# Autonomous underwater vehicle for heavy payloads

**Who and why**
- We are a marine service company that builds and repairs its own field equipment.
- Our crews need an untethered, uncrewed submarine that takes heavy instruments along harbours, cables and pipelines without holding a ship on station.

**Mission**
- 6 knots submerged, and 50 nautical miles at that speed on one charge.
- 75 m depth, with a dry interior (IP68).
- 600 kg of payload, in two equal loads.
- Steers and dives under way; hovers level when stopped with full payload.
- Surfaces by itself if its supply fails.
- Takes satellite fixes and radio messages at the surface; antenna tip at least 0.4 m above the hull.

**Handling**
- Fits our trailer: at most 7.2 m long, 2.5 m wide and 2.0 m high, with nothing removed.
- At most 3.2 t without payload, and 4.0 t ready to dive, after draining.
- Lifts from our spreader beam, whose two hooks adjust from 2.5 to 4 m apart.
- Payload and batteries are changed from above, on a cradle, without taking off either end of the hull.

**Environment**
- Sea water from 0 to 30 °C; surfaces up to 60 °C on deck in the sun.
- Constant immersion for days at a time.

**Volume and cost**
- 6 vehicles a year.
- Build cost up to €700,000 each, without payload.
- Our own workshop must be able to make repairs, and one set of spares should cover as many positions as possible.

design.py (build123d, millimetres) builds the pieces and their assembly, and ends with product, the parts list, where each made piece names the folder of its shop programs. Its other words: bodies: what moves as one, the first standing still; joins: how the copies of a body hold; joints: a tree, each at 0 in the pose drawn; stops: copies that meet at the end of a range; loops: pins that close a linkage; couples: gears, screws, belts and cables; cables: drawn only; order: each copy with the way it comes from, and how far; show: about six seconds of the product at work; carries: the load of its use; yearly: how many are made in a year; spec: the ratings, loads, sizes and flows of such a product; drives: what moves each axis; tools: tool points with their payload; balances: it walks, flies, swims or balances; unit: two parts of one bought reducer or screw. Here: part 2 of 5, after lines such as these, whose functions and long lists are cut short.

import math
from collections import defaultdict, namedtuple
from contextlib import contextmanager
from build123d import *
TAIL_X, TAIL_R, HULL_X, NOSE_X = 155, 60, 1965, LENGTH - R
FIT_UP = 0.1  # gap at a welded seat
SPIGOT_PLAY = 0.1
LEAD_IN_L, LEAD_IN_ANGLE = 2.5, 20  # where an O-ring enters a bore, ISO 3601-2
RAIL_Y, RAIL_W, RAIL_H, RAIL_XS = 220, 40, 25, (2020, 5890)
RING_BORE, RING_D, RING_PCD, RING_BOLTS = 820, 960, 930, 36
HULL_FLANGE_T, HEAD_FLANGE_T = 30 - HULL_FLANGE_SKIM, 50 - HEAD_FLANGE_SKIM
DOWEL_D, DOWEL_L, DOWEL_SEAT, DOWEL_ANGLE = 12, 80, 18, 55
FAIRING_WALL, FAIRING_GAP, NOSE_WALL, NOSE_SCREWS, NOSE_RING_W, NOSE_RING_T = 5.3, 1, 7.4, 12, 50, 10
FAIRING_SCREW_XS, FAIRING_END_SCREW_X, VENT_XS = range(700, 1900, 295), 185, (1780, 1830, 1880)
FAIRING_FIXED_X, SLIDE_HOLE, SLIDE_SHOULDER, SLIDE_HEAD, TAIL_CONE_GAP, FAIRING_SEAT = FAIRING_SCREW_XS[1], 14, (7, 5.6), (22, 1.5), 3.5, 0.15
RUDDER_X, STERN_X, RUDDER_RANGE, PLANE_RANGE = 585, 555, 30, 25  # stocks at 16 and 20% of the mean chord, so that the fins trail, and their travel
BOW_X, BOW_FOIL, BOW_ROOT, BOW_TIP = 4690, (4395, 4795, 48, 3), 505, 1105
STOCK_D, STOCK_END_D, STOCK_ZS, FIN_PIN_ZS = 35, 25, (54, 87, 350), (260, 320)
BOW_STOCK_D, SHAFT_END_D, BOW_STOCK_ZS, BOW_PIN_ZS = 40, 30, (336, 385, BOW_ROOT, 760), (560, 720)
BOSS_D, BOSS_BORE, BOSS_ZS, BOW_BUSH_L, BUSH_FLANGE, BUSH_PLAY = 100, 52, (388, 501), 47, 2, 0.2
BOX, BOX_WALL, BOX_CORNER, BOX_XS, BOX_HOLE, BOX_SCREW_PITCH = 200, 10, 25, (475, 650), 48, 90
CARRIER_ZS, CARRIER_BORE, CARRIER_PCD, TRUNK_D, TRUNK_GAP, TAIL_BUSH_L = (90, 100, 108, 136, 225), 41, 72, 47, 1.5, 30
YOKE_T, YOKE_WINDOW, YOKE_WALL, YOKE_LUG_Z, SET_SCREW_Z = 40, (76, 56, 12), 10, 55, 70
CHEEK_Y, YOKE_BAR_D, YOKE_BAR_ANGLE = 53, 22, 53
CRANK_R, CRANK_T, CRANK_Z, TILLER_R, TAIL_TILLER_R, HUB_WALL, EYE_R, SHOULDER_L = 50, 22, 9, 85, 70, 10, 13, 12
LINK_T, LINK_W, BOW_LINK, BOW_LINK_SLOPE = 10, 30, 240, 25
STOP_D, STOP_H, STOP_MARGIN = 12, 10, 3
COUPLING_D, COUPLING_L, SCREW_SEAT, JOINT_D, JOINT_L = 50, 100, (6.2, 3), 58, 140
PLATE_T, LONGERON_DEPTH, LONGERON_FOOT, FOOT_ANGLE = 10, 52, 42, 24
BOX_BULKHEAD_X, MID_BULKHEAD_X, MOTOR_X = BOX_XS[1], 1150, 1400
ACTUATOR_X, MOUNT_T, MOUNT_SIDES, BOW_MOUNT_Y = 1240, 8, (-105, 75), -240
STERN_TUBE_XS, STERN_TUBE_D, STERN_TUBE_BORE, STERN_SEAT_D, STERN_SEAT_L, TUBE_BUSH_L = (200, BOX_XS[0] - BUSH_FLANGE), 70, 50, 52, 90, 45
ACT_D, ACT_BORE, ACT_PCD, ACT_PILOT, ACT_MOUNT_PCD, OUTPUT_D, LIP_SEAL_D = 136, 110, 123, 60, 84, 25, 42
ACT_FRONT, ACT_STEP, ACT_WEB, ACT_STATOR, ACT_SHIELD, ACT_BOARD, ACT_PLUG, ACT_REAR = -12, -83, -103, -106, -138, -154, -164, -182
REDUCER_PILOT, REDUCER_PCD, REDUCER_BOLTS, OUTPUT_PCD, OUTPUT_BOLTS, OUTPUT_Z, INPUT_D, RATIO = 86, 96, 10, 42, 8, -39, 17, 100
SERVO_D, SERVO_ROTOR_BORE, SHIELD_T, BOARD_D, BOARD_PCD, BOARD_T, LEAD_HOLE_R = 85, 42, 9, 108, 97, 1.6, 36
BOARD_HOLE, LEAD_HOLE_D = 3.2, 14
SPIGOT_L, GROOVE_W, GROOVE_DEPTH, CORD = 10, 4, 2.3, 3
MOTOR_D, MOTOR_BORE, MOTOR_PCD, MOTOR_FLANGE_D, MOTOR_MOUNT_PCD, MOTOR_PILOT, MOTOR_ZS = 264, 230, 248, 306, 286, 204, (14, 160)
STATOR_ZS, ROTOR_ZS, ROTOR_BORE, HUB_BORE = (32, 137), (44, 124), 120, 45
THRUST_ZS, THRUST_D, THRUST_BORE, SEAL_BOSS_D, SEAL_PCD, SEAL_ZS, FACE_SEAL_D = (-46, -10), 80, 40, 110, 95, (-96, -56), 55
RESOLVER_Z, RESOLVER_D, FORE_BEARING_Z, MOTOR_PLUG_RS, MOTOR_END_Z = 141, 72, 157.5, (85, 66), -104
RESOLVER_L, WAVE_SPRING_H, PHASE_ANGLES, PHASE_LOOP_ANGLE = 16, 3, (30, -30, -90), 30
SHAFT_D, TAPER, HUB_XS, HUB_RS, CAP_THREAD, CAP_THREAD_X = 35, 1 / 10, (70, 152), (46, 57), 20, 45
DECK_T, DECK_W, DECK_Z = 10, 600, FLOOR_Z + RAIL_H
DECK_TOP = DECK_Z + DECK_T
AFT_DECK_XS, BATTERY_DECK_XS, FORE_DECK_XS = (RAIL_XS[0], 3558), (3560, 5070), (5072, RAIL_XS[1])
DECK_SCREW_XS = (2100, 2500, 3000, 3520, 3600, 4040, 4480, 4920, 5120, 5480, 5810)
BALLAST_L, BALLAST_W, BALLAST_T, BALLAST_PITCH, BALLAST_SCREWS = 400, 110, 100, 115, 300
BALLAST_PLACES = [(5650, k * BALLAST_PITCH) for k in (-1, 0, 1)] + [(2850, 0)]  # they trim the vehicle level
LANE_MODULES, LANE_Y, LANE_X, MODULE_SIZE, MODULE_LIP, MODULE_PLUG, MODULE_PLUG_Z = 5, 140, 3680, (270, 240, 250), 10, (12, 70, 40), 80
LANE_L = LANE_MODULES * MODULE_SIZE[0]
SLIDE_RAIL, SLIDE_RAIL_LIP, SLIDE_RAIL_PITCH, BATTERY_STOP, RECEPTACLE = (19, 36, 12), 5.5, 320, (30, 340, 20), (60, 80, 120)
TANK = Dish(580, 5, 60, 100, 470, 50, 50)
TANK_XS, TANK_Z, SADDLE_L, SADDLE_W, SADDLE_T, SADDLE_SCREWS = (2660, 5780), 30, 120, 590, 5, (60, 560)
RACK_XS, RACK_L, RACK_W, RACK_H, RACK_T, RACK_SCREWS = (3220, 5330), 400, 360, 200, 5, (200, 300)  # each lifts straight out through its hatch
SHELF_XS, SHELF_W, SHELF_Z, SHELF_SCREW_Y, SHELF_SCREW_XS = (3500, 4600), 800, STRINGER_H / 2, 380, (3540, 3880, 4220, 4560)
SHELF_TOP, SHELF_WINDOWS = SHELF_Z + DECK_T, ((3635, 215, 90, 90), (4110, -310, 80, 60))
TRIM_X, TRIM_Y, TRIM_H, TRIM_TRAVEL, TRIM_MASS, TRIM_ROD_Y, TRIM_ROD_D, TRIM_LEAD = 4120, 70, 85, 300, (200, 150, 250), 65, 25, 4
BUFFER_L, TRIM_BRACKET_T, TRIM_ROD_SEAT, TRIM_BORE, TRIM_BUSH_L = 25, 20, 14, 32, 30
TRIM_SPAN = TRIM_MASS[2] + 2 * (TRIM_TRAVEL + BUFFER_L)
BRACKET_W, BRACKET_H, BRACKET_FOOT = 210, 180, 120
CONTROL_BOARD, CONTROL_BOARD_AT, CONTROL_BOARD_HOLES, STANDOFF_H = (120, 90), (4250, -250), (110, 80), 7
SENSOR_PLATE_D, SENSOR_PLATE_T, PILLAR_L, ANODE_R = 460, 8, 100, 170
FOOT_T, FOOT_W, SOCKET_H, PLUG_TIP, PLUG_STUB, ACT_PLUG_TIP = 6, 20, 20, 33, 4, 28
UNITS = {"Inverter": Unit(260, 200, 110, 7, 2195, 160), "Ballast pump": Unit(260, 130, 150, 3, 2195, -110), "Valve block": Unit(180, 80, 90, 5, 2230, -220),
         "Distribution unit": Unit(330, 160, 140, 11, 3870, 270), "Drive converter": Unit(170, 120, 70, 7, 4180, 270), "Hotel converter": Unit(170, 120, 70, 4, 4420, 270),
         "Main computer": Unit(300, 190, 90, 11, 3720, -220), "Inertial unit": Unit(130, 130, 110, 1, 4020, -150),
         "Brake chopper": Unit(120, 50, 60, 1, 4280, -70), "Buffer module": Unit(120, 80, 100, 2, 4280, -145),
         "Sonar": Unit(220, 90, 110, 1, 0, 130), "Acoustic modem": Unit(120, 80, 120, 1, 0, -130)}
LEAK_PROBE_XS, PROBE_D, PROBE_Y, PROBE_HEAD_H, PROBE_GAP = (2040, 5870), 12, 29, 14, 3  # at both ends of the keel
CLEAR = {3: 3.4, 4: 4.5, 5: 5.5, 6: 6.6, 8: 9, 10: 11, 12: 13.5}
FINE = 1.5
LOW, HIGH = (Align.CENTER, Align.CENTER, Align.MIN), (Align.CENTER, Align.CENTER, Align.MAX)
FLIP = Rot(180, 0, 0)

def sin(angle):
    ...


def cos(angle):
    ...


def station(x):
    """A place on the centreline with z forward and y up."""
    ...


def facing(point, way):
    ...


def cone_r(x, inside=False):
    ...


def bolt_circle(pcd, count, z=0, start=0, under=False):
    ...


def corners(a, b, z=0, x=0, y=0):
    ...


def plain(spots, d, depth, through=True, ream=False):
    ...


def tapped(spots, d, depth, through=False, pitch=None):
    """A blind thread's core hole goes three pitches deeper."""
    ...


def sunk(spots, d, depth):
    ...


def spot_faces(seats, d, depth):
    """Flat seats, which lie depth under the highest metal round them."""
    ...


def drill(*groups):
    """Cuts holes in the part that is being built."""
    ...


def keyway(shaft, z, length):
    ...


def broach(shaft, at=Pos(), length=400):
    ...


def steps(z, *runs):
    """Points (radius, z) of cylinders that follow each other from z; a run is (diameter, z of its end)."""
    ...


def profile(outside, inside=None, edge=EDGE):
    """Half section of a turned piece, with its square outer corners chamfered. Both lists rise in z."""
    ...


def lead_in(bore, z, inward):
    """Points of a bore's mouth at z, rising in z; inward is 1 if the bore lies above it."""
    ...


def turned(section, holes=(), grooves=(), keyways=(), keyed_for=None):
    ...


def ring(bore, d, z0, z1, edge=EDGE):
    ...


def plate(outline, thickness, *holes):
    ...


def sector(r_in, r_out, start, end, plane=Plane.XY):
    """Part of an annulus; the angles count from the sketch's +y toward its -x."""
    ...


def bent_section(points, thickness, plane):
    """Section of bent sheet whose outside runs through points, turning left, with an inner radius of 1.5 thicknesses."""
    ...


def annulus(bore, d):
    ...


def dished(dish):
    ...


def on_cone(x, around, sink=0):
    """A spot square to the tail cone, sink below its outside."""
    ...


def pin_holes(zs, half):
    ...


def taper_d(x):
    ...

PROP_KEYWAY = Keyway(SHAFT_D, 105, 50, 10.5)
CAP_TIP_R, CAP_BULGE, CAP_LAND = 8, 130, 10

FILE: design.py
TOMMY_D, TOMMY_Z, TOMMY_FACE_D, TOMMY_FACE_R, TOMMY_FACE_DEPTH = 8, 22, 12, 23, 9  # a hole for a tommy bar, spot-faced at both mouths
CAP_SECTION = [(HUB_RS[0], HUB_XS[0] - CAP_LAND), (HUB_RS[0], HUB_XS[0]), (0, HUB_XS[0]), (0, 0), (CAP_TIP_R, 0)]
CAP_LOCK_SPOT, CAP_WALL = facing((0, HUB_RS[0], 58), (0, 1, 0)), HUB_RS[0] - CAP_THREAD / 2
TOMMY_SPOTS = [facing((side * TOMMY_FACE_R, 0, TOMMY_Z), (side, 0, 0)) for side in (1, -1)]
CAP_SPOT_FACES = [spot_faces([spot], TOMMY_FACE_D, TOMMY_FACE_DEPTH) for spot in TOMMY_SPOTS]
CAP_HOLES = [tapped([Pos(0, 0, HUB_XS[0])], CAP_THREAD, HUB_XS[0] - CAP_THREAD_X + 3, pitch=FINE), plain(TOMMY_SPOTS[:1], TOMMY_D, 2 * TOMMY_FACE_R),
             tapped([CAP_LOCK_SPOT], 8, CAP_WALL + 1, through=True)]  # a set screw locks the cap


def make_propeller_cap():
    with BuildPart() as part:
        with BuildSketch(Plane.XZ):
            with BuildLine():
                Polyline(*CAP_SECTION)
                RadiusArc(CAP_SECTION[-1], CAP_SECTION[0], -CAP_BULGE)
            make_face()
        revolve(axis=Axis.Z)
        drill(*CAP_SPOT_FACES, *CAP_HOLES)
    return part.part


# ============================================================ Shaft line
RUN = 0.05  # a ground journal lies this much under its size
SLIP = 0.03  # and a keyed or bonded one this much
TIGHT, HOUSED = 0.01, 0.02  # interference of a bearing on a k5 seat and in an N7 bore
# Two universal joints let the motor and the stern tube lie as the welded frame leaves them
AFT_JOINT_X, FORE_JOINT_X = 700, MOTOR_X + MOTOR_END_Z - JOINT_L
SHAFT_END_L = COUPLING_L / 2 - 1
TAIL_SHAFT = profile([(CAP_THREAD / 2, CAP_THREAD_X), (CAP_THREAD / 2, HUB_XS[0] + 2), (taper_d(HUB_XS[0] + 2) / 2, HUB_XS[0] + 2),
                      *steps(HUB_XS[1], (SHAFT_D, AFT_JOINT_X), (SHAFT_END_D - SLIP, AFT_JOINT_X + SHAFT_END_L))])
TAIL_SHAFT_RELIEF = (CAP_THREAD - 2.4, HUB_XS[0], 4)
TAIL_SHAFT_KEYWAYS = [PROP_KEYWAY, keyway(SHAFT_END_D, AFT_JOINT_X + 25, 40)]


def screw_seats(slots, sides=(90,)):
    """Blind holes beside keyways. A hub's set screw stands in each, so that the shaft can't be drawn out."""
    return plain([Rot(0, 0, side) * facing((slot.shaft / 2, 0, slot.z), (1, 0, 0)) for slot in slots for side in sides], *SCREW_SEAT, through=False)


TAIL_SHAFT_SEATS = screw_seats(TAIL_SHAFT_KEYWAYS[1:])


def make_tail_shaft():
    return turned(TAIL_SHAFT, [TAIL_SHAFT_SEATS], [TAIL_SHAFT_RELIEF], TAIL_SHAFT_KEYWAYS)


INTERMEDIATE_XS = (AFT_JOINT_X + JOINT_L, FORE_JOINT_X)
INTERMEDIATE_SHAFT = profile(steps(INTERMEDIATE_XS[0] - SHAFT_END_L, (SHAFT_END_D - SLIP, INTERMEDIATE_XS[0]), (SHAFT_D, FORE_JOINT_X), (SHAFT_END_D - SLIP, FORE_JOINT_X + SHAFT_END_L)))
INTERMEDIATE_KEYWAYS = [keyway(SHAFT_END_D, x + side * 25, 40) for x, side in zip(INTERMEDIATE_XS, (-1, 1))]


def make_intermediate_shaft():
    return turned(INTERMEDIATE_SHAFT, [screw_seats(INTERMEDIATE_KEYWAYS)], keyways=INTERMEDIATE_KEYWAYS)


COUPLING = ring(SHAFT_END_D, COUPLING_D, 0, COUPLING_L)
COUPLING_SPOTS = [facing((0, COUPLING_D / 2, COUPLING_L * share), (0, 1, 0)) for share in (0.25, 0.75)]
COUPLING_HOLES = [tapped(COUPLING_SPOTS, 6, (COUPLING_D - SHAFT_END_D) / 2 + 1, through=True)]


def make_coupling():
    return turned(COUPLING, COUPLING_HOLES, keyed_for=SHAFT_END_D)


def bush_seat(z):
    """Acetal shrinks out of its fit in cold water, so a set screw stands in a blind hole in each of the stern tube's bushes"""
    return plain([facing((0, STERN_SEAT_D / 2, z), (0, 1, 0))], *SCREW_SEAT, through=False)


STERN_TUBE_WALL, BUSH_SCREW_XS = (STERN_TUBE_D - STERN_SEAT_D) / 2, (STERN_TUBE_XS[0] + STERN_SEAT_L / 2, STERN_TUBE_XS[1] - TUBE_BUSH_L / 2)
BUSH_SCREW_SPOTS = [facing((0, STERN_TUBE_D / 2, x), (0, 1, 0)) for x in BUSH_SCREW_XS]
STERN_TUBE_HOLES = [tapped(BUSH_SCREW_SPOTS, 6, STERN_TUBE_WALL + 1, through=True),
                    plain([Pos(0, 0, STERN_TUBE_XS[1])], STERN_SEAT_D, STERN_TUBE_XS[1] - STERN_TUBE_XS[0], ream=True)]  # for both bushes in one pass, once it is welded


def make_stern_tube():
    return turned(ring(STERN_TUBE_BORE, STERN_TUBE_D, *STERN_TUBE_XS, edge=0), STERN_TUBE_HOLES)


# The water-lubricated stern bush; its head closes the tail cone and carries the fairing's end.
STERN_BUSH = profile([*[(cone_r(x, True) - FAIRING_SEAT, x) for x in (TAIL_X, STERN_TUBE_XS[0])], *steps(STERN_TUBE_XS[0], (STERN_SEAT_D + 0.08, STERN_TUBE_XS[0] + STERN_SEAT_L))],
                     steps(TAIL_X, (SHAFT_D + 0.3, STERN_TUBE_XS[0] + STERN_SEAT_L)))
WATERWAYS, WATERWAY_W, WATERWAY_R = 3, 5, 19.5
STERN_BUSH_HOLES = [tapped([station(0).inverse() * on_cone(FAIRING_END_SCREW_X, 45 + 90 * k, FAIRING_WALL) for k in range(4)], 5, 12), bush_seat(BUSH_SCREW_XS[0])]


def make_stern_bush():
    with BuildPart() as part:
        add(turned(STERN_BUSH, STERN_BUSH_HOLES))
        with PolarLocations(0, WATERWAYS):
            Box(WATERWAY_R, WATERWAY_W, STERN_TUBE_XS[1], align=(Align.MIN, Align.CENTER, Align.MIN), mode=Mode.SUBTRACT)
    return part.part


# ============================================================ Propulsion motor
def oring_groove(bore, z):
    return bore - 2 * GROOVE_DEPTH, z


MOTOR_SPIGOT_L = 12
MOTOR_HOUSING = profile(steps(MOTOR_ZS[0], (MOTOR_D, MOTOR_ZS[1])),
                        [*lead_in(MOTOR_BORE, MOTOR_ZS[0], 1), (MOTOR_BORE / 2, STATOR_ZS[1]), *steps(STATOR_ZS[1], (MOTOR_BORE - 8, STATOR_ZS[1] + 4)),
                         (MOTOR_BORE / 2, STATOR_ZS[1] + 4), *lead_in(MOTOR_BORE, MOTOR_ZS[1], -1)])
MOTOR_HOUSING_HOLES = [tapped(bolt_circle(MOTOR_PCD, 8, MOTOR_ZS[0], under=True), 6, 13), tapped(bolt_circle(MOTOR_PCD, 8, MOTOR_ZS[1]), 6, 13)]


def make_motor_housing():
    return turned(MOTOR_HOUSING, MOTOR_HOUSING_HOLES)


DRIVE_SHIELD = profile(steps(SEAL_ZS[1], (SEAL_BOSS_D, -PLATE_T), (MOTOR_PILOT - 0.3, 0), (MOTOR_FLANGE_D, MOTOR_ZS[0]), (MOTOR_BORE - SPIGOT_PLAY, MOTOR_ZS[0] + MOTOR_SPIGOT_L)),
                       lead_in(THRUST_D, SEAL_ZS[1], 1) + steps(SEAL_ZS[1] + LEAD_IN_L, (THRUST_D, THRUST_ZS[1]), (THRUST_D - 10, 8), (MOTOR_BORE - 24, MOTOR_ZS[0] + MOTOR_SPIGOT_L)))
DRIVE_SHIELD_GROOVE = oring_groove(MOTOR_BORE, MOTOR_ZS[0] + MOTOR_SPIGOT_L / 2)
MOTOR_MOUNT_SPOTS = bolt_circle(MOTOR_MOUNT_PCD, 8, MOTOR_ZS[0], start=22.5)
DRIVE_SHIELD_HOLES = [sunk(bolt_circle(MOTOR_PCD, 8, under=True), 6, MOTOR_ZS[0]), tapped(bolt_circle(SEAL_PCD, 6, SEAL_ZS[1], under=True), 6, 12),
                      plain(bolt_circle(MOTOR_MOUNT_PCD, 8, start=22.5, under=True), CLEAR[8], MOTOR_ZS[0])]


def make_drive_shield():
    return turned(DRIVE_SHIELD, DRIVE_SHIELD_HOLES, [DRIVE_SHIELD_GROOVE])


FACE_SEAL_L, RETAINER_T = 30, 5
SEAL_HOUSING = profile(steps(SEAL_ZS[0], (SEAL_BOSS_D, SEAL_ZS[1]), (THRUST_D - SPIGOT_PLAY, THRUST_ZS[0])),
                       steps(SEAL_ZS[0], (FACE_SEAL_D, SEAL_ZS[0] + FACE_SEAL_L), (FACE_SEAL_D - 9, SEAL_ZS[1] - 4), (THRUST_D - 12, THRUST_ZS[0])))
SEAL_HOUSING_GROOVE = oring_groove(THRUST_D, SEAL_ZS[1] + SPIGOT_L / 2)
SEAL_HOUSING_HOLES = [plain(bolt_circle(SEAL_PCD, 6, SEAL_ZS[0], under=True), CLEAR[6], SEAL_ZS[1] - SEAL_ZS[0])]


def make_seal_housing():
    return turned(SEAL_HOUSING, SEAL_HOUSING_HOLES, [SEAL_HOUSING_GROOVE])


def retainer_outline():
    with BuildSketch() as sketch:
        add(annulus(FACE_SEAL_D - 9, SEAL_BOSS_D))
        with PolarLocations(SEAL_PCD / 2, 6):
            Circle(CLEAR[6] / 2, mode=Mode.SUBTRACT)
    return sketch.sketch


def make_seal_retainer():
    return plate(retainer_outline(), RETAINER_T)


FORE_FACE = MOTOR_ZS[1] + 14
FORE_BEARING = (25, 52, 15)  # 6205
WAVE_SPRING_Z = FORE_BEARING_Z + FORE_BEARING[2]  # the fore bearing floats: its outer ring slides in the shield, between a wave spring and the resolver's face
FORE_BORE_END = WAVE_SPRING_Z + WAVE_SPRING_H + 2
FORE_SHIELD = profile(steps(RESOLVER_Z, (RESOLVER_D + 20, MOTOR_ZS[1] - MOTOR_SPIGOT_L), (MOTOR_BORE - SPIGOT_PLAY, MOTOR_ZS[1]), (MOTOR_D, FORE_FACE), (RESOLVER_D + 10, FORE_FACE + 12)),
                      steps(RESOLVER_Z, (RESOLVER_D + SLIP, RESOLVER_Z + RESOLVER_L), (FORE_BEARING[1] + SLIP, WAVE_SPRING_Z + WAVE_SPRING_H), (42, FORE_BORE_END), (0, FORE_FACE + 12)))
FORE_SHIELD_GROOVE = oring_groove(MOTOR_BORE, MOTOR_ZS[1] - MOTOR_SPIGOT_L / 2)
# The stator's three leads pass out through glands without a joint; the fourth port is the resolver's
MOTOR_PLUG_SPOTS = [Rot(0, 0, angle) * Pos(radius, 0, FORE_FACE) for angles, radius in zip(([a - PHASE_LOOP_ANGLE for a in PHASE_ANGLES], (120,)), MOTOR_PLUG_RS) for angle in angles]
FORE_SHIELD_T = FORE_FACE - MOTOR_ZS[1] + MOTOR_SPIGOT_L
FORE_SHIELD_HOLES = [sunk(bolt_circle(MOTOR_PCD, 8, FORE_FACE), 6, FORE_FACE - MOTOR_ZS[1]), tapped(MOTOR_PLUG_SPOTS, 20, FORE_SHIELD_T, through=True, pitch=FINE)]


def make_fore_shield():
    return turned(FORE_SHIELD, FORE_SHIELD_HOLES, [FORE_SHIELD_GROOVE])


LOCK_THREAD_ZS = (THRUST_ZS[0] - 13, THRUST_ZS[0] + 1)
MOTOR_SHAFT = profile(steps(MOTOR_END_Z - SHAFT_END_L, (SHAFT_END_D - SLIP, MOTOR_END_Z), (SHAFT_D, LOCK_THREAD_ZS[0]), (THRUST_BORE + TIGHT, THRUST_ZS[1]), (52, ROTOR_ZS[0]),
                            (HUB_BORE + 0.08, ROTOR_ZS[1]), (40, RESOLVER_Z), (30 - SLIP, FORE_BEARING_Z), (FORE_BEARING[0] + TIGHT, WAVE_SPRING_Z)))
MOTOR_SHAFT_RELIEF = (THRUST_BORE - 2.4, LOCK_THREAD_ZS[1] - 1.5, 3)
MOTOR_SHAFT_KEYWAYS = [keyway(SHAFT_END_D, MOTOR_END_Z - 25, 40), keyway(HUB_BORE, sum(ROTOR_ZS) / 2, 63)]


def make_motor_shaft():
    return turned(MOTOR_SHAFT, [screw_seats(MOTOR_SHAFT_KEYWAYS[:1])], [MOTOR_SHAFT_RELIEF], MOTOR_SHAFT_KEYWAYS)


ROTOR_HUB = profile(steps(ROTOR_ZS[0], (ROTOR_BORE + 12, ROTOR_ZS[0] + 4), (ROTOR_BORE - 0.05, ROTOR_ZS[1])), steps(ROTOR_ZS[0], (HUB_BORE, ROTOR_ZS[1])))


def make_rotor_hub():
    return turned(ROTOR_HUB, keyed_for=HUB_BORE)


# ============================================================ Fin actuator
SERVO_BEARING, OUTPUT_BEARING = (20, 32, 7), (25, 47, 12)
ACTUATOR_HOUSING = profile(steps(ACT_REAR, (ACT_D, ACT_FRONT)),
                           [*lead_in(ACT_BORE, ACT_REAR, 1),
                            *steps(ACT_REAR + LEAD_IN_L, (ACT_BORE, ACT_SHIELD), (SERVO_D, ACT_STATOR), (SERVO_D - 5, ACT_WEB), (SERVO_BEARING[1], ACT_WEB + SERVO_BEARING[2]),
                                   (SERVO_BEARING[1] - 4, ACT_STEP - 10), (REDUCER_PILOT, ACT_STEP), (ACT_BORE, ACT_FRONT - LEAD_IN_L)),
                            *lead_in(ACT_BORE, ACT_FRONT, -1)])
ACT_PLUG_SPOT = facing((ACT_D / 2 - 1, 0, ACT_PLUG), (1, 0, 0))
ACTUATOR_HOUSING_HOLES = [tapped(bolt_circle(ACT_PCD, 6, ACT_FRONT, 30), 4, 10), tapped(bolt_circle(REDUCER_PCD, REDUCER_BOLTS, ACT_STEP), 5, 14),
                          tapped(bolt_circle(ACT_PCD, 6, ACT_REAR, 30, under=True), 4, 10), tapped(bolt_circle(BOARD_PCD, 3, ACT_SHIELD, 60, under=True), 3, 7),
                          tapped([ACT_PLUG_SPOT * Pos(0, 0, 1)], 12, (ACT_D - ACT_BORE) / 2 + 1, through=True, pitch=FINE)._replace(counter=(22, 1))]


def make_actuator_housing():
    return turned(ACTUATOR_HOUSING, ACTUATOR_HOUSING_HOLES)


COVER_BACK = ACT_FRONT - SPIGOT_L
OUTPUT_BEARING_ZS = (COVER_BACK, COVER_BACK + OUTPUT_BEARING[2])
ACTUATOR_COVER = profile(steps(COVER_BACK, (ACT_BORE - SPIGOT_PLAY, ACT_FRONT), (ACT_D, 0), (ACT_PILOT - 0.3, MOUNT_T - 1)),
                         steps(COVER_BACK, (OUTPUT_BEARING[1] - HOUSED, OUTPUT_BEARING_ZS[1]), (OUTPUT_BEARING[1] - 6, OUTPUT_BEARING_ZS[1] + 1), (OUTPUT_D + 2, MOUNT_T - 15), (LIP_SEAL_D, MOUNT_T - 1)))
ACTUATOR_COVER_GROOVE = oring_groove(ACT_BORE, ACT_FRONT - SPIGOT_L / 2)
ACT_MOUNT_SPOTS = bolt_circle(ACT_MOUNT_PCD, 4, start=45)
ACTUATOR_COVER_HOLES = [sunk(bolt_circle(ACT_PCD, 6, 0, 30), 4, -ACT_FRONT), tapped(ACT_MOUNT_SPOTS, 8, 14)]


def make_actuator_cover():
    return turned(ACTUATOR_COVER, ACTUATOR_COVER_HOLES, [ACTUATOR_COVER_GROOVE])


CAP_T = 8
ACTUATOR_CAP = profile(steps(ACT_REAR - CAP_T, (ACT_D, ACT_REAR), (ACT_BORE - SPIGOT_PLAY, ACT_REAR + SPIGOT_L)), steps(ACT_REAR - CAP_T, (0, ACT_REAR - 2), (ACT_BORE - 12, ACT_REAR + SPIGOT_L)))
ACTUATOR_CAP_GROOVE = oring_groove(ACT_BORE, ACT_REAR + SPIGOT_L / 2)
ACTUATOR_CAP_HOLES = [sunk(bolt_circle(ACT_PCD, 6, ACT_REAR - CAP_T, 30, under=True), 4, CAP_T)]


def make_actuator_cap():
    return turned(ACTUATOR_CAP, ACTUATOR_CAP_HOLES, [ACTUATOR_CAP_GROOVE])


SHIELD_BACK = ACT_SHIELD - SHIELD_T
BEARING_SHIELD = profile(steps(SHIELD_BACK, (ACT_BORE - 0.05, ACT_SHIELD)), steps(SHIELD_BACK, (SERVO_BEARING[1] - 4, ACT_SHIELD - SERVO_BEARING[2]), (SERVO_BEARING[1] - HOUSED, ACT_SHIELD)))
STANDOFF_SPOTS = bolt_circle(BOARD_PCD, 3, SHIELD_BACK, 60, under=True)
BEARING_SHIELD_HOLES = [plain(STANDOFF_SPOTS, CLEAR[3], SHIELD_T), plain([Pos(0, y, SHIELD_BACK) * FLIP for y in (LEAD_HOLE_R, -LEAD_HOLE_R)], LEAD_HOLE_D, SHIELD_T)]


def make_bearing_shield():
    return turned(BEARING_SHIELD, BEARING_SHIELD_HOLES)


SERVO_ROTOR_ZS = (ACT_SHIELD + 4, ACT_STATOR - 2)
ROTOR_SHAFT = profile(steps(ACT_SHIELD - SERVO_BEARING[2], (SERVO_BEARING[0] + TIGHT, ACT_SHIELD), (23.5, SERVO_ROTOR_ZS[0]), (SERVO_ROTOR_BORE - 0.04, SERVO_ROTOR_ZS[1]),
                            (SERVO_ROTOR_BORE + 4, ACT_WEB - 2), (23.5, ACT_WEB), (SERVO_BEARING[0] + TIGHT, ACT_STEP - 8), (INPUT_D - SLIP, ACT_STEP + 18)),
                      steps(ACT_SHIELD - SERVO_BEARING[2], (8, ACT_STEP + 18)), edge=0.4)
ROTOR_SHAFT_KEYWAY = keyway(INPUT_D, ACT_STEP + 5, 20)


def make_rotor_shaft():
    return turned(ROTOR_SHAFT, keyways=[ROTOR_SHAFT_KEYWAY])


OUTPUT_FLANGE_T, ENCODER_ROD_L, ENCODER_ROD_SEAT = 8, 120, 15
OUTPUT_SEAT_D = OUTPUT_D + 0.025  # n5, ground: only its fit holds the roller bearing's inner ring
OUTPUT_TAPER = [(OUTPUT_D / 2 - SLIP / 2, CRANK_Z + CRANK_T + 6.5), (22.5 / 2, CRANK_Z + CRANK_T + 10)]  # leads the seals' lips on, DIN 3760
OUTPUT_SHAFT = profile([*steps(OUTPUT_Z - 4, (20 - SLIP, OUTPUT_Z), (58, OUTPUT_Z + OUTPUT_FLANGE_T), (28.5, OUTPUT_BEARING_ZS[0]), (OUTPUT_SEAT_D, OUTPUT_BEARING_ZS[1])),
                        (OUTPUT_TAPER[0][0], OUTPUT_BEARING_ZS[1] + 1), *OUTPUT_TAPER])
OUTPUT_SPOTS = bolt_circle(OUTPUT_PCD, OUTPUT_BOLTS, OUTPUT_Z, 180 / OUTPUT_BOLTS)
OUTPUT_KEYWAY = keyway(OUTPUT_D, CRANK_Z + 13.5, 28)
OUTPUT_SHAFT_HOLES = [plain([spot * FLIP for spot in OUTPUT_SPOTS], CLEAR[8], OUTPUT_FLANGE_T), plain([Pos(0, 0, OUTPUT_Z - 4) * FLIP], 6, ENCODER_ROD_SEAT + 1, False, ream=True)]


def make_output_shaft():
    return turned(OUTPUT_SHAFT, OUTPUT_SHAFT_HOLES, keyways=[OUTPUT_KEYWAY])


DRIVER_BOARD_HOLES, DRIVER_LEAD_HOLES = bolt_circle(BOARD_PCD, 3, BOARD_T, 60), bolt_circle(2 * LEAD_HOLE_R, 2, BOARD_T, 90)


def make_driver_board():
    with BuildSketch() as outline:
        Circle(BOARD_D / 2)
    return plate(outline.sketch, BOARD_T, plain(DRIVER_BOARD_HOLES, BOARD_HOLE, BOARD_T), plain(DRIVER_LEAD_HOLES, LEAD_HOLE_D, BOARD_T))


# ============================================================ Stocks, yokes and links
TAIL_STOCK = profile(steps(STOCK_ZS[0], (STOCK_END_D - SLIP, STOCK_ZS[1]), (STOCK_D - RUN, STOCK_ZS[2])))
TAIL_STOCK_KEYWAY = keyway(STOCK_END_D, SET_SCREW_Z, 28)
TAIL_STOCK_HOLES = [pin_holes(FIN_PIN_ZS, STOCK_D / 2), screw_seats([TAIL_STOCK_KEYWAY], [180])]


def make_tail_stock():
    return turned(TAIL_STOCK, TAIL_STOCK_HOLES, keyways=[TAIL_STOCK_KEYWAY])


BOW_STOCK_TAPER = [(36.8 / 2, BOW_STOCK_ZS[1]), (BOW_STOCK_D / 2 - RUN / 2, BOW_STOCK_ZS[1] + 4.5)]  # leads the seals' lips on, DIN 3760
BOW_STOCK = profile([*steps(BOW_STOCK_ZS[0], (SHAFT_END_D - SLIP, BOW_STOCK_ZS[1])), BOW_STOCK_TAPER[0],
                     *steps(BOW_STOCK_TAPER[1][1], (BOW_STOCK_D - RUN, BOW_STOCK_ZS[2]), (STOCK_D - RUN, BOW_STOCK_ZS[3]))])
BOW_STOCK_KEYWAY = keyway(SHAFT_END_D, BOW_STOCK_ZS[1] - 25, 40)
BOW_STOCK_HOLES = [pin_holes(BOW_PIN_ZS, STOCK_D / 2), screw_seats([BOW_STOCK_KEYWAY], (90, -90))]


def make_bow_stock():
    return turned(BOW_STOCK, BOW_STOCK_HOLES, keyways=[BOW_STOCK_KEYWAY])


CROSS_HALF, TILLER_Z = BOW_STOCK_ZS[0] - 2, CRANK_Z - BOW_MOUNT_Y
CROSS_SHAFT = ring(0, SHAFT_END_D - RUN, -CROSS_HALF, CROSS_HALF)
CROSS_SHAFT_KEYWAYS = [keyway(SHAFT_END_D, side * (CROSS_HALF - 24), 40) for side in (-1, 1)] + [keyway(SHAFT_END_D, TILLER_Z + CRANK_T / 2, 32)]


def make_cross_shaft():
    return turned(CROSS_SHAFT, [screw_seats(CROSS_SHAFT_KEYWAYS[:2])], keyways=CROSS_SHAFT_KEYWAYS)


def flanged_bush(shaft, seat, length, flange):
    return profile(steps(-length, (seat + 0.08, 0), (seat + 6, flange)), steps(-length, (shaft + BUSH_PLAY, flange)))


TAIL_BUSH, BOW_BUSH = flanged_bush(STOCK_D, CARRIER_BORE, TAIL_BUSH_L, BUSH_FLANGE), flanged_bush(BOW_STOCK_D, BOSS_BORE, BOW_BUSH_L, BUSH_FLANGE)
STERN_TUBE_BUSH = flanged_bush(SHAFT_D + 0.1, STERN_SEAT_D, TUBE_BUSH_L, BUSH_FLANGE)
STERN_TUBE_BUSH_HOLES = [bush_seat(BUSH_SCREW_XS[1] - STERN_TUBE_XS[1])]


def make_tail_bush():
    return turned(TAIL_BUSH)


def make_bow_bush():
    return turned(BOW_BUSH)


def make_stern_tube_bush():
    return turned(STERN_TUBE_BUSH, STERN_TUBE_BUSH_HOLES)


# A bush at each end of the carrier takes the fin's bending, so that a stock's keyed end carries only torque
BUSH_CARRIER = profile(steps(CARRIER_ZS[0], (BOX_HOLE - SPIGOT_PLAY, CARRIER_ZS[1]), (CARRIER_PCD + 16, CARRIER_ZS[2]), (54, CARRIER_ZS[3]), (TRUNK_D, CARRIER_ZS[4])),
                       steps(CARRIER_ZS[0], (CARRIER_BORE, CARRIER_ZS[4])))
CARRIER_SPOTS = bolt_circle(CARRIER_PCD, 4, CARRIER_ZS[2], 45)
BUSH_CARRIER_HOLES = [plain(bolt_circle(CARRIER_PCD, 4, CARRIER_ZS[1], 45, under=True), CLEAR[6], CARRIER_ZS[2] - CARRIER_ZS[1])]


def make_bush_carrier():
    return turned(BUSH_CARRIER, BUSH_CARRIER_HOLES)


def yoke_outline():
    """The rudders' yoke. y runs along the stocks; the tail shaft passes through the window, and the lug is the tiller."""
    hub, side, end, lug = 22, YOKE_WINDOW[0] / 2 + YOKE_WALL, STOCK_ZS[1], TAIL_TILLER_R + EYE_R
    with BuildSketch() as sketch:
        Polygon((hub, end), (-hub, end), (-hub, 52), (-side, 28), (-side, -28), (-hub, -52), (-hub, -end), (hub, -end), (hub, -52), (side, -28),
                (side, 24), (lug, 36), (lug, YOKE_LUG_Z), (hub, YOKE_LUG_Z), align=None)
        fillet([v for v in sketch.vertices() if abs(v.Y) < end - 1 and v.X < lug - 1], 8.5)
        RectangleRounded(*YOKE_WINDOW, mode=Mode.SUBTRACT)
    return sketch.sketch


YOKE_BORE = facing((0, STOCK_ZS[1], 0), (0, 1, 0))
YOKE_PIN_SPOT = facing((TAIL_TILLER_R, YOKE_LUG_Z, 0), (0, 1, 0))
YOKE_SET_SPOTS = [Pos(0, side * SET_SCREW_Z, YOKE_T / 2) for side in (1, -1)]
YOKE_HOLES = [tapped(YOKE_SET_SPOTS, 6, (YOKE_T - STOCK_END_D) / 2 + 1, through=True), tapped([YOKE_PIN_SPOT], 10, 24, through=True), plain([YOKE_BORE], STOCK_END_D, 2 * STOCK_ZS[1], ream=True)]


def make_yoke():
    with BuildPart() as part:
        extrude(yoke_outline(), amount=YOKE_T / 2, both=True)
        drill(*YOKE_HOLES)
        broach(STOCK_END_D, Plane((0, 0, 0), (0, 0, -1), (0, 1, 0)).location)
    return part.part


def round_outline(*circles):
    """What a belt laid round circles (x, y, radius) encloses; they are listed anticlockwise."""
    pairs = list(zip(circles, circles[1:] + circles[:1]))
    normals = [math.degrees(math.atan2(b[1] - a[1], b[0] - a[0]) - math.acos((a[2] - b[2]) / math.dist(a[:2], b[:2]))) for a, b in pairs]
    rim = lambda circle, angle: (circle[0] + circle[2] * cos(angle), circle[1] + circle[2] * sin(angle))
    with BuildSketch() as sketch:
        with BuildLine():
            for (a, b), before, after in zip(pairs, normals[-1:] + normals, normals):
                ThreePointArc(rim(a, before), rim(a, before + (after - before) % 360 / 2), rim(a, after))
                Line(rim(a, after), rim(b, after))
        make_face()
    return sketch.sketch


# The stern planes' yoke is cranked: two cheeks and a bar, which passes aft of the rudders' yoke and under the tail shaft. x is forward, y up.
CHEEK_T, CHEEK_HUB = STOCK_ZS[1] - CHEEK_Y, (0, 0, STOCK_END_D / 2 + HUB_WALL)
YOKE_BAR_AT = (-TAIL_TILLER_R * cos(YOKE_BAR_ANGLE), -TAIL_TILLER_R * sin(YOKE_BAR_ANGLE))
CHEEK_HOLES = [plain([Pos(0, 0, CHEEK_T)], STOCK_END_D, CHEEK_T, ream=True), tapped([Pos(0, -TAIL_TILLER_R, CHEEK_T)], 10, CHEEK_T, through=True)]
CHEEK_SET_SCREW = tapped([facing((CHEEK_HUB[2], 0, CHEEK_T / 2), (1, 0, 0))], 6, HUB_WALL + 1, through=True)


def cheek_outline(tiller):
    return round_outline(CHEEK_HUB, (*YOKE_BAR_AT, EYE_R), *[(0, -TAIL_TILLER_R, EYE_R - 2)] * tiller)


def cheek(tiller):
    with BuildPart() as part:
        extrude(cheek_outline(tiller), amount=CHEEK_T, dir=(0, 0, 1))
        drill(*CHEEK_HOLES[:1 + tiller], CHEEK_SET_SCREW)
        broach(STOCK_END_D, Rot(0, 0, 180))
    return part.part


def make_yoke_cheek():
    return cheek(tiller=False)


def make_tiller_cheek():
    return cheek(tiller=True)


def make_yoke_bar():
    return turned(ring(0, YOKE_BAR_D, -CHEEK_Y, CHEEK_Y, edge=0))


def lever_outline(shaft, radius):
    """The arm points along -x."""
    return round_outline((0, 0, shaft / 2 + HUB_WALL), (-radius, 0, EYE_R))


def lever_holes(shaft, radius):
    return [plain([Pos(0, 0, CRANK_T)], shaft, CRANK_T, ream=True), tapped([Pos(-radius, 0, CRANK_T)], 10, CRANK_T, through=True),
            tapped([facing((0, -shaft / 2 - HUB_WALL, CRANK_T / 2), (0, -1, 0))], 6, HUB_WALL + 1, through=True)]


def lever(shaft, radius, key_angle=0):
    with BuildPart() as part:
        extrude(lever_outline(shaft, radius), amount=CRANK_T, dir=(0, 0, 1))
        drill(*lever_holes(shaft, radius))
        broach(shaft, Rot(0, 0, key_angle))
    return part.part


def make_crank():
    return lever(OUTPUT_D, CRANK_R)


TILLER_KEY_ANGLE = 90 + BOW_LINK_SLOPE


def make_tiller():
    return lever(SHAFT_END_D, TILLER_R, TILLER_KEY_ANGLE)


LINKS = {"Rudder link": ACTUATOR_X - RUDDER_X, "Stern link": ACTUATOR_X - STERN_X, "Bow link": BOW_LINK}


def link_outline(length):
    with BuildSketch() as sketch:
        with Locations((length / 2, 0)):
            SlotCenterToCenter(length, LINK_W)
    return sketch.sketch


def link_holes(length):
    return plain([Pos(x, 0, LINK_T) for x in (0, length)], 14, LINK_T, ream=True)


def link(length):
    return plate(link_outline(length), LINK_T, link_holes(length))


def make_rudder_link():
    return link(LINKS["Rudder link"])


def make_stern_link():
    return link(LINKS["Stern link"])


def make_bow_link():
    return link(LINKS["Bow link"])

# ============================================================ Tail frame
FOOT_X = HULL_X - HEAD_FLANGE_T - PLATE_T
LONGERON_XS = (BOX_BULKHEAD_X + PLATE_T, FOOT_X)
MOTOR_BULKHEAD_X = MOTOR_X - PLATE_T


def longeron_r(x):
    return cone_r(x, True) - FAIRING_SEAT


def longeron_outline():
    """It tapers from the motor to its foot, to pass the rear head."""
    with BuildSketch() as sketch:
        Polygon(*[(x, longeron_r(x) - depth) for x, depth in ((LONGERON_XS[0], LONGERON_DEPTH), (MOTOR_X, LONGERON_DEPTH), (FOOT_X, LONGERON_FOOT))],
                *[(x, longeron_r(x)) for x in LONGERON_XS[::-1]], align=None)
    return sketch.sketch


LONGERON_HOLES = [tapped([Pos(0, 0, PLATE_T / 2) * Rot(-90, 0, 0) * on_cone(x, 0, FAIRING_WALL) for x in FAIRING_SCREW_XS], 5, 12)]


def make_longeron():
    return plate(longeron_outline(), PLATE_T, *LONGERON_HOLES)


def foot_outline():
    with BuildSketch() as sketch:
        add(sector(longeron_r(FOOT_X) - LONGERON_FOOT - 2, longeron_r(FOOT_X) - 1, -FOOT_ANGLE / 2, FOOT_ANGLE / 2))
        with PolarLocations(RING_PCD / 2, 2, 90 - 180 / RING_BOLTS, 720 / RING_BOLTS):
            Circle(CLEAR[12] / 2, mode=Mode.SUBTRACT)
    return sketch.sketch


FOOT_HOLES = [plain([Rot(0, 0, 45 + DOWEL_ANGLE) * Pos(RING_PCD / 2, 0, PLATE_T)], DOWEL_D + 0.2, PLATE_T)]


def make_frame_foot():
    return plate(foot_outline(), PLATE_T, *FOOT_HOLES)


def bulkhead_outline(x, bore, windows, slots=()):
    """A disc with four notches for the longerons; windows is (radius of their circle, diameter), and a slot (y, z, width, height)."""
    with BuildSketch() as sketch:
        Circle(cone_r(x, True) - 3)
        Circle(bore / 2, mode=Mode.SUBTRACT)
        with PolarLocations(longeron_r(x) - LONGERON_DEPTH - 0.1, 4, 45):
            Rectangle(2 * LONGERON_DEPTH, PLATE_T + 2 * FIT_UP, align=(Align.MIN, Align.CENTER), mode=Mode.SUBTRACT)
        with PolarLocations(windows[0], 8, 22.5):
            Circle(windows[1] / 2, mode=Mode.SUBTRACT)
        for y, z, width, height in slots:
            with Locations((y, z)):
                RectangleRounded(width, height, 10, mode=Mode.SUBTRACT)
    return sketch.sketch


LINK_SLOTS = ((62, 61, 70, 36), (-47, -62, 36, 70))
MID_BULKHEAD, MOTOR_BULKHEAD = (MID_BULKHEAD_X, JOINT_D + 12, (215, 120), LINK_SLOTS), (MOTOR_BULKHEAD_X, MOTOR_PILOT, (260, 140))
TAIL_ANODE_SPOTS = bolt_circle(2 * 155, 4, start=45, under=True)
MID_BULKHEAD_HOLES = [tapped(TAIL_ANODE_SPOTS, 8, PLATE_T, through=True)]
MOTOR_BULKHEAD_HOLES = [tapped(bolt_circle(MOTOR_MOUNT_PCD, 8, PLATE_T, 22.5), 8, PLATE_T, through=True)]


def make_mid_bulkhead():
    return plate(bulkhead_outline(*MID_BULKHEAD), PLATE_T, *MID_BULKHEAD_HOLES)


def make_motor_bulkhead():
    return plate(bulkhead_outline(*MOTOR_BULKHEAD), PLATE_T, *MOTOR_BULKHEAD_HOLES)


def box_bulkhead_outline():
    with BuildSketch() as sketch:
        Circle(cone_r(BOX_BULKHEAD_X, True) - 0.5)
        RectangleRounded(BOX - 2 * BOX_WALL, BOX - 2 * BOX_WALL, BOX_CORNER - BOX_WALL, mode=Mode.SUBTRACT)
    return sketch.sketch


def make_box_bulkhead():
    return plate(box_bulkhead_outline(), PLATE_T)


# The box end carries the stern tube, and is screwed on once the yokes are in
BOX_SCREW_SPOTS = [Rot(0, 0, 90 * k) * Pos((BOX - BOX_WALL) / 2, side * BOX_SCREW_PITCH / 2) * FLIP for k in range(4) for side in (-1, 1)]
BOX_END_HOLES = [plain(BOX_SCREW_SPOTS, CLEAR[5], MOUNT_T)]


def box_end_outline():
    with BuildSketch() as sketch:
        RectangleRounded(BOX, BOX, BOX_CORNER + BOX_WALL)
        Circle(STERN_TUBE_D / 2 + FIT_UP, mode=Mode.SUBTRACT)
    return sketch.sketch


def make_box_end():
    return plate(box_end_outline(), MOUNT_T, *BOX_END_HOLES)


# The four tail stocks: z runs out along each. In turn: upper rudder, starboard plane, lower rudder, port plane.
STOCK_AXES = [Pos(x, 0, 0) * Rot(90 * k, 0, 0) for k, x in enumerate((RUDDER_X, STERN_X) * 2)]
STOCK_BOX_HOLES = [plain([axis * Pos(0, 0, BOX / 2) for axis in STOCK_AXES], BOX_HOLE, BOX_WALL, ream=True),
                   tapped([axis * spot for axis in STOCK_AXES for spot in bolt_circle(CARRIER_PCD, 4, BOX / 2, 45)], 6, BOX_WALL, through=True),
                   tapped([station(BOX_XS[0]) * spot for spot in BOX_SCREW_SPOTS], 5, 14)]


def make_stock_box():
    with BuildPart() as part:
        with BuildSketch(Plane.YZ.offset(BOX_XS[0])):
            RectangleRounded(BOX, BOX, BOX_CORNER)
            RectangleRounded(BOX - 2 * BOX_WALL, BOX - 2 * BOX_WALL, BOX_CORNER - BOX_WALL, mode=Mode.SUBTRACT)
        extrude(amount=BOX_XS[1] - BOX_XS[0])
        drill(*STOCK_BOX_HOLES)
    return part.part


def crank_travel(tiller, angle):
    return math.degrees(math.asin(sin(angle) * tiller / CRANK_R))


TILLERS = {"bow": (TILLER_R, PLANE_RANGE), "rudder": (TAIL_TILLER_R, RUDDER_RANGE), "stern": (TAIL_TILLER_R, PLANE_RANGE)}
CRANK_RANGES = {name: crank_travel(*tiller) for name, tiller in TILLERS.items()}
LINK_SIDES = {"bow": -1, "rudder": -1, "stern": 1}  # which way along an actuator's y its link runs


def stop_spots(travel):
    """Two lugs that the crank's flank meets just beyond its travel; in an actuator's axes."""
    hub = OUTPUT_D / 2 + HUB_WALL
    angle = travel + STOP_MARGIN + math.degrees(math.asin((hub + STOP_D / 2) / CRANK_R) - math.asin((hub - EYE_R) / CRANK_R))
    return [Rot(0, 0, side * angle) * Pos(CRANK_R, 0, MOUNT_T) for side in (1, -1)]


def make_stop_lug():
    return turned(ring(0, STOP_D, -MOUNT_T, STOP_H, edge=0))


def mount_holes(travel, at=Pos()):
    return [sunk([at * Pos(0, 0, MOUNT_T) * spot for spot in ACT_MOUNT_SPOTS], 8, MOUNT_T), plain([at * spot for spot in stop_spots(travel)], STOP_D + 2 * FIT_UP, MOUNT_T)]


def mount_outline(name):
    aft, fore = MID_BULKHEAD_X + PLATE_T, MOTOR_BULKHEAD_X
    with BuildSketch() as sketch:
        with Locations((sum(MOUNT_SIDES) / 2, LINK_SIDES[name] * (ACTUATOR_X - (aft + fore) / 2))):
            Rectangle(MOUNT_SIDES[1] - MOUNT_SIDES[0], fore - aft)
        Circle(ACT_PILOT / 2, mode=Mode.SUBTRACT)
    return sketch.sketch


def make_actuator_mount():
    return plate(mount_outline("rudder"), MOUNT_T, *mount_holes(CRANK_RANGES["rudder"]))


def make_stern_actuator_mount():
    return plate(mount_outline("stern"), MOUNT_T, *mount_holes(CRANK_RANGES["stern"]))


# ============================================================ Inside the hull
# The bow actuator stands on the shelf. Crank and tiller lie square to the link, which slopes down to the stock.
BOW_ARM = Vector(sin(BOW_LINK_SLOPE), 0, cos(BOW_LINK_SLOPE))
BOW_LINK_WAY = Vector(cos(BOW_LINK_SLOPE), 0, -sin(BOW_LINK_SLOPE))
BOW_ACTUATOR = Plane(Vector(BOW_X, BOW_MOUNT_Y, 0) + BOW_ARM * (TILLER_R - CRANK_R) - BOW_LINK_WAY * BOW_LINK, BOW_ARM, (0, -1, 0)).location
BRACKET_AT = Pos(BOW_ACTUATOR.position.X, BOW_MOUNT_Y - MOUNT_T, SHELF_TOP)
BRACKET_PILOT = BRACKET_AT.inverse() * BOW_ACTUATOR
BRACKET_SPOTS = corners(BRACKET_W - 36, 50, MOUNT_T, y=BRACKET_FOOT - 43)
BRACKET_CORNERS = [(0, 0, BRACKET_H), (0, 0, 0), (0, BRACKET_FOOT, 0)]
BRACKET_HOLES = mount_holes(CRANK_RANGES["bow"], BRACKET_PILOT)


def make_actuator_bracket():
    with BuildPart() as part:
        extrude(bent_section(BRACKET_CORNERS, MOUNT_T, Plane.YZ), amount=BRACKET_W / 2, both=True)
        drill(plain([BRACKET_PILOT * Pos(0, 0, MOUNT_T)], ACT_PILOT, MOUNT_T), plain(BRACKET_SPOTS, CLEAR[8], MOUNT_T), *BRACKET_HOLES)
    return part.part


def ballast_outline():
    with BuildSketch() as sketch:
        RectangleRounded(BALLAST_L, BALLAST_W, 20)
    return sketch.sketch


BALLAST_HOLES = [tapped([Pos(side * BALLAST_SCREWS / 2, 0, BALLAST_T) for side in (-1, 1)], 8, 12)]


def make_ballast_bar():
    return plate(ballast_outline(), BALLAST_T, *BALLAST_HOLES)


def unit_spots(name, z=0):
    unit = UNITS[name]
    return corners(unit.l + FOOT_W, unit.w - FOOT_W, z, unit.x, unit.y)


MODULE_XS = [LANE_X + (k + 0.5) * MODULE_SIZE[0] for k in range(LANE_MODULES)]
SLIDE_RAIL_YS, SLIDE_RAIL_SPOTS = (-2 * LANE_Y, 0, 2 * LANE_Y), GridLocations(SLIDE_RAIL_PITCH, 0, 5, 1).local_locations
RECEPTACLE_SPOTS = [Pos(-RECEPTACLE[0] / 2, side * (RECEPTACLE[1] + FOOT_W) / 2) for side in (-1, 1)]
BATTERY_STOP_X, BATTERY_STOP_SPOTS = LANE_X + LANE_L + 0.2 + BATTERY_STOP[0] / 2, [Pos(0, y) for y in (-LANE_Y, LANE_Y)]
DECK_SCREW_SPOTS = [Pos(x, y, DECK_T) for x in DECK_SCREW_XS for y in (-RAIL_Y, RAIL_Y)] + [Pos(x + side * BALLAST_SCREWS / 2, y, DECK_T) for x, y in BALLAST_PLACES for side in (-1, 1)]
DECK_M8_SPOTS = [Pos(LANE_X, y, DECK_T) * spot for y in (-LANE_Y, LANE_Y) for spot in RECEPTACLE_SPOTS] + [Pos(BATTERY_STOP_X, 0, DECK_T) * spot for spot in BATTERY_STOP_SPOTS]
DECK_M8_SPOTS += [spot for xs, pitches in ((TANK_XS, SADDLE_SCREWS), (RACK_XS, RACK_SCREWS)) for x in xs for spot in corners(*pitches, DECK_T, x)]
DECK_UNITS = ("Inverter", "Ballast pump", "Valve block")
PROBE_SPOTS = [Pos(x, PROBE_Y, DECK_T) * Rot(0, 0, 180) for x in LEAK_PROBE_XS]
RACK_GRID = (100, 100, 3, 3)
PAYLOAD_SPOTS = [Pos(x, 0, DECK_T) * spot for x in RACK_XS for spot in GridLocations(*RACK_GRID).local_locations]
DECK_M6_SPOTS = [spot for name in DECK_UNITS for spot in unit_spots(name, DECK_T)] + PROBE_SPOTS
DECK_M6_SPOTS += [Pos(LANE_X + LANE_L / 2, y, DECK_T) * spot for y in SLIDE_RAIL_YS for spot in SLIDE_RAIL_SPOTS]


def within(spots, xs):
    """The spots of one deck, measured from its aft end."""
    return [Pos(-xs[0], 0, 0) * spot for spot in spots if xs[0] < spot.position.X < xs[1]]


def deck_outline(xs):
    with BuildSketch() as sketch:
        RectangleRounded(xs[1] - xs[0], DECK_W, 10, align=(Align.MIN, Align.CENTER))
    return sketch.sketch


def deck_holes(xs):
    groups = [sunk(within(DECK_SCREW_SPOTS, xs), 8, DECK_T), plain(within([Pos(x, 0, DECK_T) for x in LEAK_PROBE_XS], xs), PROBE_D + 2, DECK_T),
              *[tapped(within(spots, xs), d, DECK_T, True) for spots, d in ((PAYLOAD_SPOTS, 10), (DECK_M8_SPOTS, 8), (DECK_M6_SPOTS, 6))]]
    return [holes for holes in groups if holes.spots]


def deck(xs):
    return plate(deck_outline(xs), DECK_T, *deck_holes(xs))


def make_aft_deck():
    return deck(AFT_DECK_XS)


def make_battery_deck():
    return deck(BATTERY_DECK_XS)


def make_fore_deck():
    return deck(FORE_DECK_XS)


def slide_rail_section():
    """A tee whose head holds down the modules' lips."""
    stem, head, height = SLIDE_RAIL
    side = [(stem / 2, 0), (stem / 2, height - SLIDE_RAIL_LIP), (head / 2, height - SLIDE_RAIL_LIP), (head / 2, height)]
    return side + [(-y, z) for y, z in side[::-1]]


SLIDE_RAIL_HOLES = [plain([Pos(0, 0, SLIDE_RAIL[2]) * spot for spot in SLIDE_RAIL_SPOTS], CLEAR[6], SLIDE_RAIL[2])]


def make_battery_rail():
    with BuildPart() as part:
        with BuildSketch(Plane.YZ):
            Polygon(*slide_rail_section(), align=None)
        extrude(amount=LANE_L / 2, both=True)
        drill(*SLIDE_RAIL_HOLES)
    return part.part


BATTERY_STOP_HOLES = [plain([Pos(0, 0, BATTERY_STOP[2]) * spot for spot in BATTERY_STOP_SPOTS], CLEAR[8], BATTERY_STOP[2])]


def make_battery_stop():
    with BuildPart() as part:
        Box(*BATTERY_STOP, align=LOW)
        drill(*BATTERY_STOP_HOLES)
    return part.part


def make_tank_half():
    return dished(TANK)


TANK_BOSS_T, TANK_BOSS_PROUD = 25, 10
TANK_BOSS = ring(20 - FINE, TANK.hole - 2 * FIT_UP, -TANK_BOSS_T, 0)
TANK_BOSS_HOLES = [tapped([Pos()], 20, TANK_BOSS_T, through=True, pitch=FINE)]


def make_tank_boss():
    return turned(TANK_BOSS, TANK_BOSS_HOLES)


SADDLE_H, SADDLE_SEAT = 80, (TANK_Z - DECK_TOP, TANK.d / 2 + FIT_UP)
SADDLE_CORNERS = [(-SADDLE_L / 2, 0, SADDLE_H), (-SADDLE_L / 2, 0, 0), (SADDLE_L / 2, 0, 0), (SADDLE_L / 2, 0, SADDLE_H)]


def make_tank_saddle():
    with BuildPart() as part:
        extrude(bent_section(SADDLE_CORNERS, SADDLE_T, Plane.XZ), amount=SADDLE_W / 2, both=True)
        with Locations(station(0) * Pos(0, SADDLE_SEAT[0], 0)):
            Cylinder(SADDLE_SEAT[1], 2 * SADDLE_L, mode=Mode.SUBTRACT)
        drill(plain(corners(*SADDLE_SCREWS, SADDLE_T), CLEAR[8], SADDLE_T))
    return part.part


RACK_EYE_D, RACK_EYE_XS, RACK_EYE_Z = 80, (-130, 0, 130), 125
RACK_CORNERS = [(0, -RACK_W / 2, RACK_H), (0, -RACK_W / 2, 0), (0, RACK_W / 2, 0), (0, RACK_W / 2, RACK_H)]


def make_payload_rack():
    """A tray with a grid of holes for the payload's M10 bolts, which go into the deck, and eyes in its cheeks for straps."""
    with BuildPart() as part:
        extrude(bent_section(RACK_CORNERS, RACK_T, Plane.YZ), amount=RACK_L / 2, both=True)
        drill(plain(corners(*RACK_SCREWS, RACK_T), CLEAR[8], RACK_T), plain([Pos(0, 0, RACK_T) * spot for spot in GridLocations(*RACK_GRID).local_locations], CLEAR[10], RACK_T),
              plain([facing((x, RACK_W / 2, RACK_EYE_Z), (0, 1, 0)) for x in RACK_EYE_XS], RACK_EYE_D, RACK_W))
    return part.part


SHELF_UNITS = ("Distribution unit", "Drive converter", "Hotel converter", "Main computer", "Inertial unit", "Brake chopper", "Buffer module")
TRIM_FOOT_Y = 40
TRIM_FOOT_SPOTS = corners(TRIM_SPAN + TRIM_BRACKET_T, 2 * TRIM_FOOT_Y, 0, TRIM_X, TRIM_Y)
SHELF_SCREW_SPOTS = [Pos(x, y, DECK_T) for x in SHELF_SCREW_XS for y in (-SHELF_SCREW_Y, SHELF_SCREW_Y)]
CONTROL_BOARD_SPOTS = corners(*CONTROL_BOARD_HOLES, DECK_T, *CONTROL_BOARD_AT)
SHELF_HOLES = [plain(within(SHELF_SCREW_SPOTS, SHELF_XS), CLEAR[6], DECK_T), plain(within([Pos(0, 0, DECK_T) * spot for spot in TRIM_FOOT_SPOTS], SHELF_XS), CLEAR[8], DECK_T),
               tapped(within([spot for name in SHELF_UNITS for spot in unit_spots(name, DECK_T)], SHELF_XS), 6, DECK_T, True),
               tapped(within([Pos(0, 0, DECK_T - MOUNT_T - SHELF_TOP) * BRACKET_AT * spot for spot in BRACKET_SPOTS], SHELF_XS), 8, DECK_T, True),
               tapped(within(CONTROL_BOARD_SPOTS, SHELF_XS), 3, DECK_T, True)]


def shelf_outline():
    with BuildSketch() as sketch:
        RectangleRounded(SHELF_XS[1] - SHELF_XS[0], SHELF_W, 10, align=(Align.MIN, Align.CENTER))
        for x, y, length, width in SHELF_WINDOWS:
            with Locations((x - SHELF_XS[0], y)):
                RectangleRounded(length, width, 20, mode=Mode.SUBTRACT)
        with Locations((TRIM_X - SHELF_XS[0], TRIM_Y)), GridLocations(200, 0, 4, 1):
            RectangleRounded(150, 130, 20, mode=Mode.SUBTRACT)
    return sketch.sketch


def make_shelf():
    return plate(shelf_outline(), DECK_T, *SHELF_HOLES)


TRIM_BEARING, TRIM_MOTOR_PCD, TRIM_NUT_PCD, TRIM_BRACKET_TOP = (15, 32, 9), 56, 45, 40
TRIM_BRACKET_HOLES = [plain([Pos(0, 0, TRIM_BRACKET_T)], 27, TRIM_BRACKET_T)._replace(counter=(TRIM_BEARING[1] - HOUSED, TRIM_BEARING[2]), ream=True),
                      plain([Pos(y, 0, TRIM_BRACKET_T) for y in (-TRIM_ROD_Y, TRIM_ROD_Y)], TRIM_ROD_D, TRIM_ROD_SEAT, False, ream=True),
                      tapped(bolt_circle(TRIM_MOTOR_PCD, 4, TRIM_BRACKET_T, 45), 5, TRIM_BRACKET_T, True),
                      tapped([facing((y, -TRIM_H, TRIM_BRACKET_T / 2), (0, -1, 0)) for y in (-TRIM_FOOT_Y, TRIM_FOOT_Y)], 8, 18)]


def trim_bracket_outline():
    with BuildSketch() as sketch:
        with Locations((0, -TRIM_H)):
            Rectangle(TRIM_MASS[0] - 20, TRIM_H + TRIM_BRACKET_TOP, align=(Align.CENTER, Align.MIN))
        fillet(sketch.vertices().group_by(Axis.Y)[-1], 25)
    return sketch.sketch


def make_trim_bracket():
    return plate(trim_bracket_outline(), TRIM_BRACKET_T, *TRIM_BRACKET_HOLES)


TRIM_ENDS = (Pos(0, 0, TRIM_MASS[2] / 2), FLIP * Pos(0, 0, TRIM_MASS[2] / 2))
TRIM_BUSH_SPOTS = [end * Pos(y, 0, 0) for end in TRIM_ENDS for y in (-TRIM_ROD_Y, TRIM_ROD_Y)]
TRIM_MASS_HOLES = [plain([TRIM_ENDS[0], *TRIM_BUSH_SPOTS[:2]], TRIM_BORE, TRIM_MASS[2], ream=True), tapped([TRIM_ENDS[0] * spot for spot in bolt_circle(TRIM_NUT_PCD, 6)], 6, 10)]


def make_trim_mass():
    with BuildPart() as part:
        Box(*TRIM_MASS)
        drill(*TRIM_MASS_HOLES)
    return part.part


def make_control_board():
    with BuildSketch() as outline:
        Rectangle(*CONTROL_BOARD)
    return plate(outline.sketch, BOARD_T, plain(corners(*CONTROL_BOARD_HOLES, BOARD_T), BOARD_HOLE, BOARD_T))


NOSE_UNITS = ("Sonar", "Acoustic modem")
NOSE_ANODE_SPOTS = bolt_circle(2 * ANODE_R, 2, SENSOR_PLATE_T)
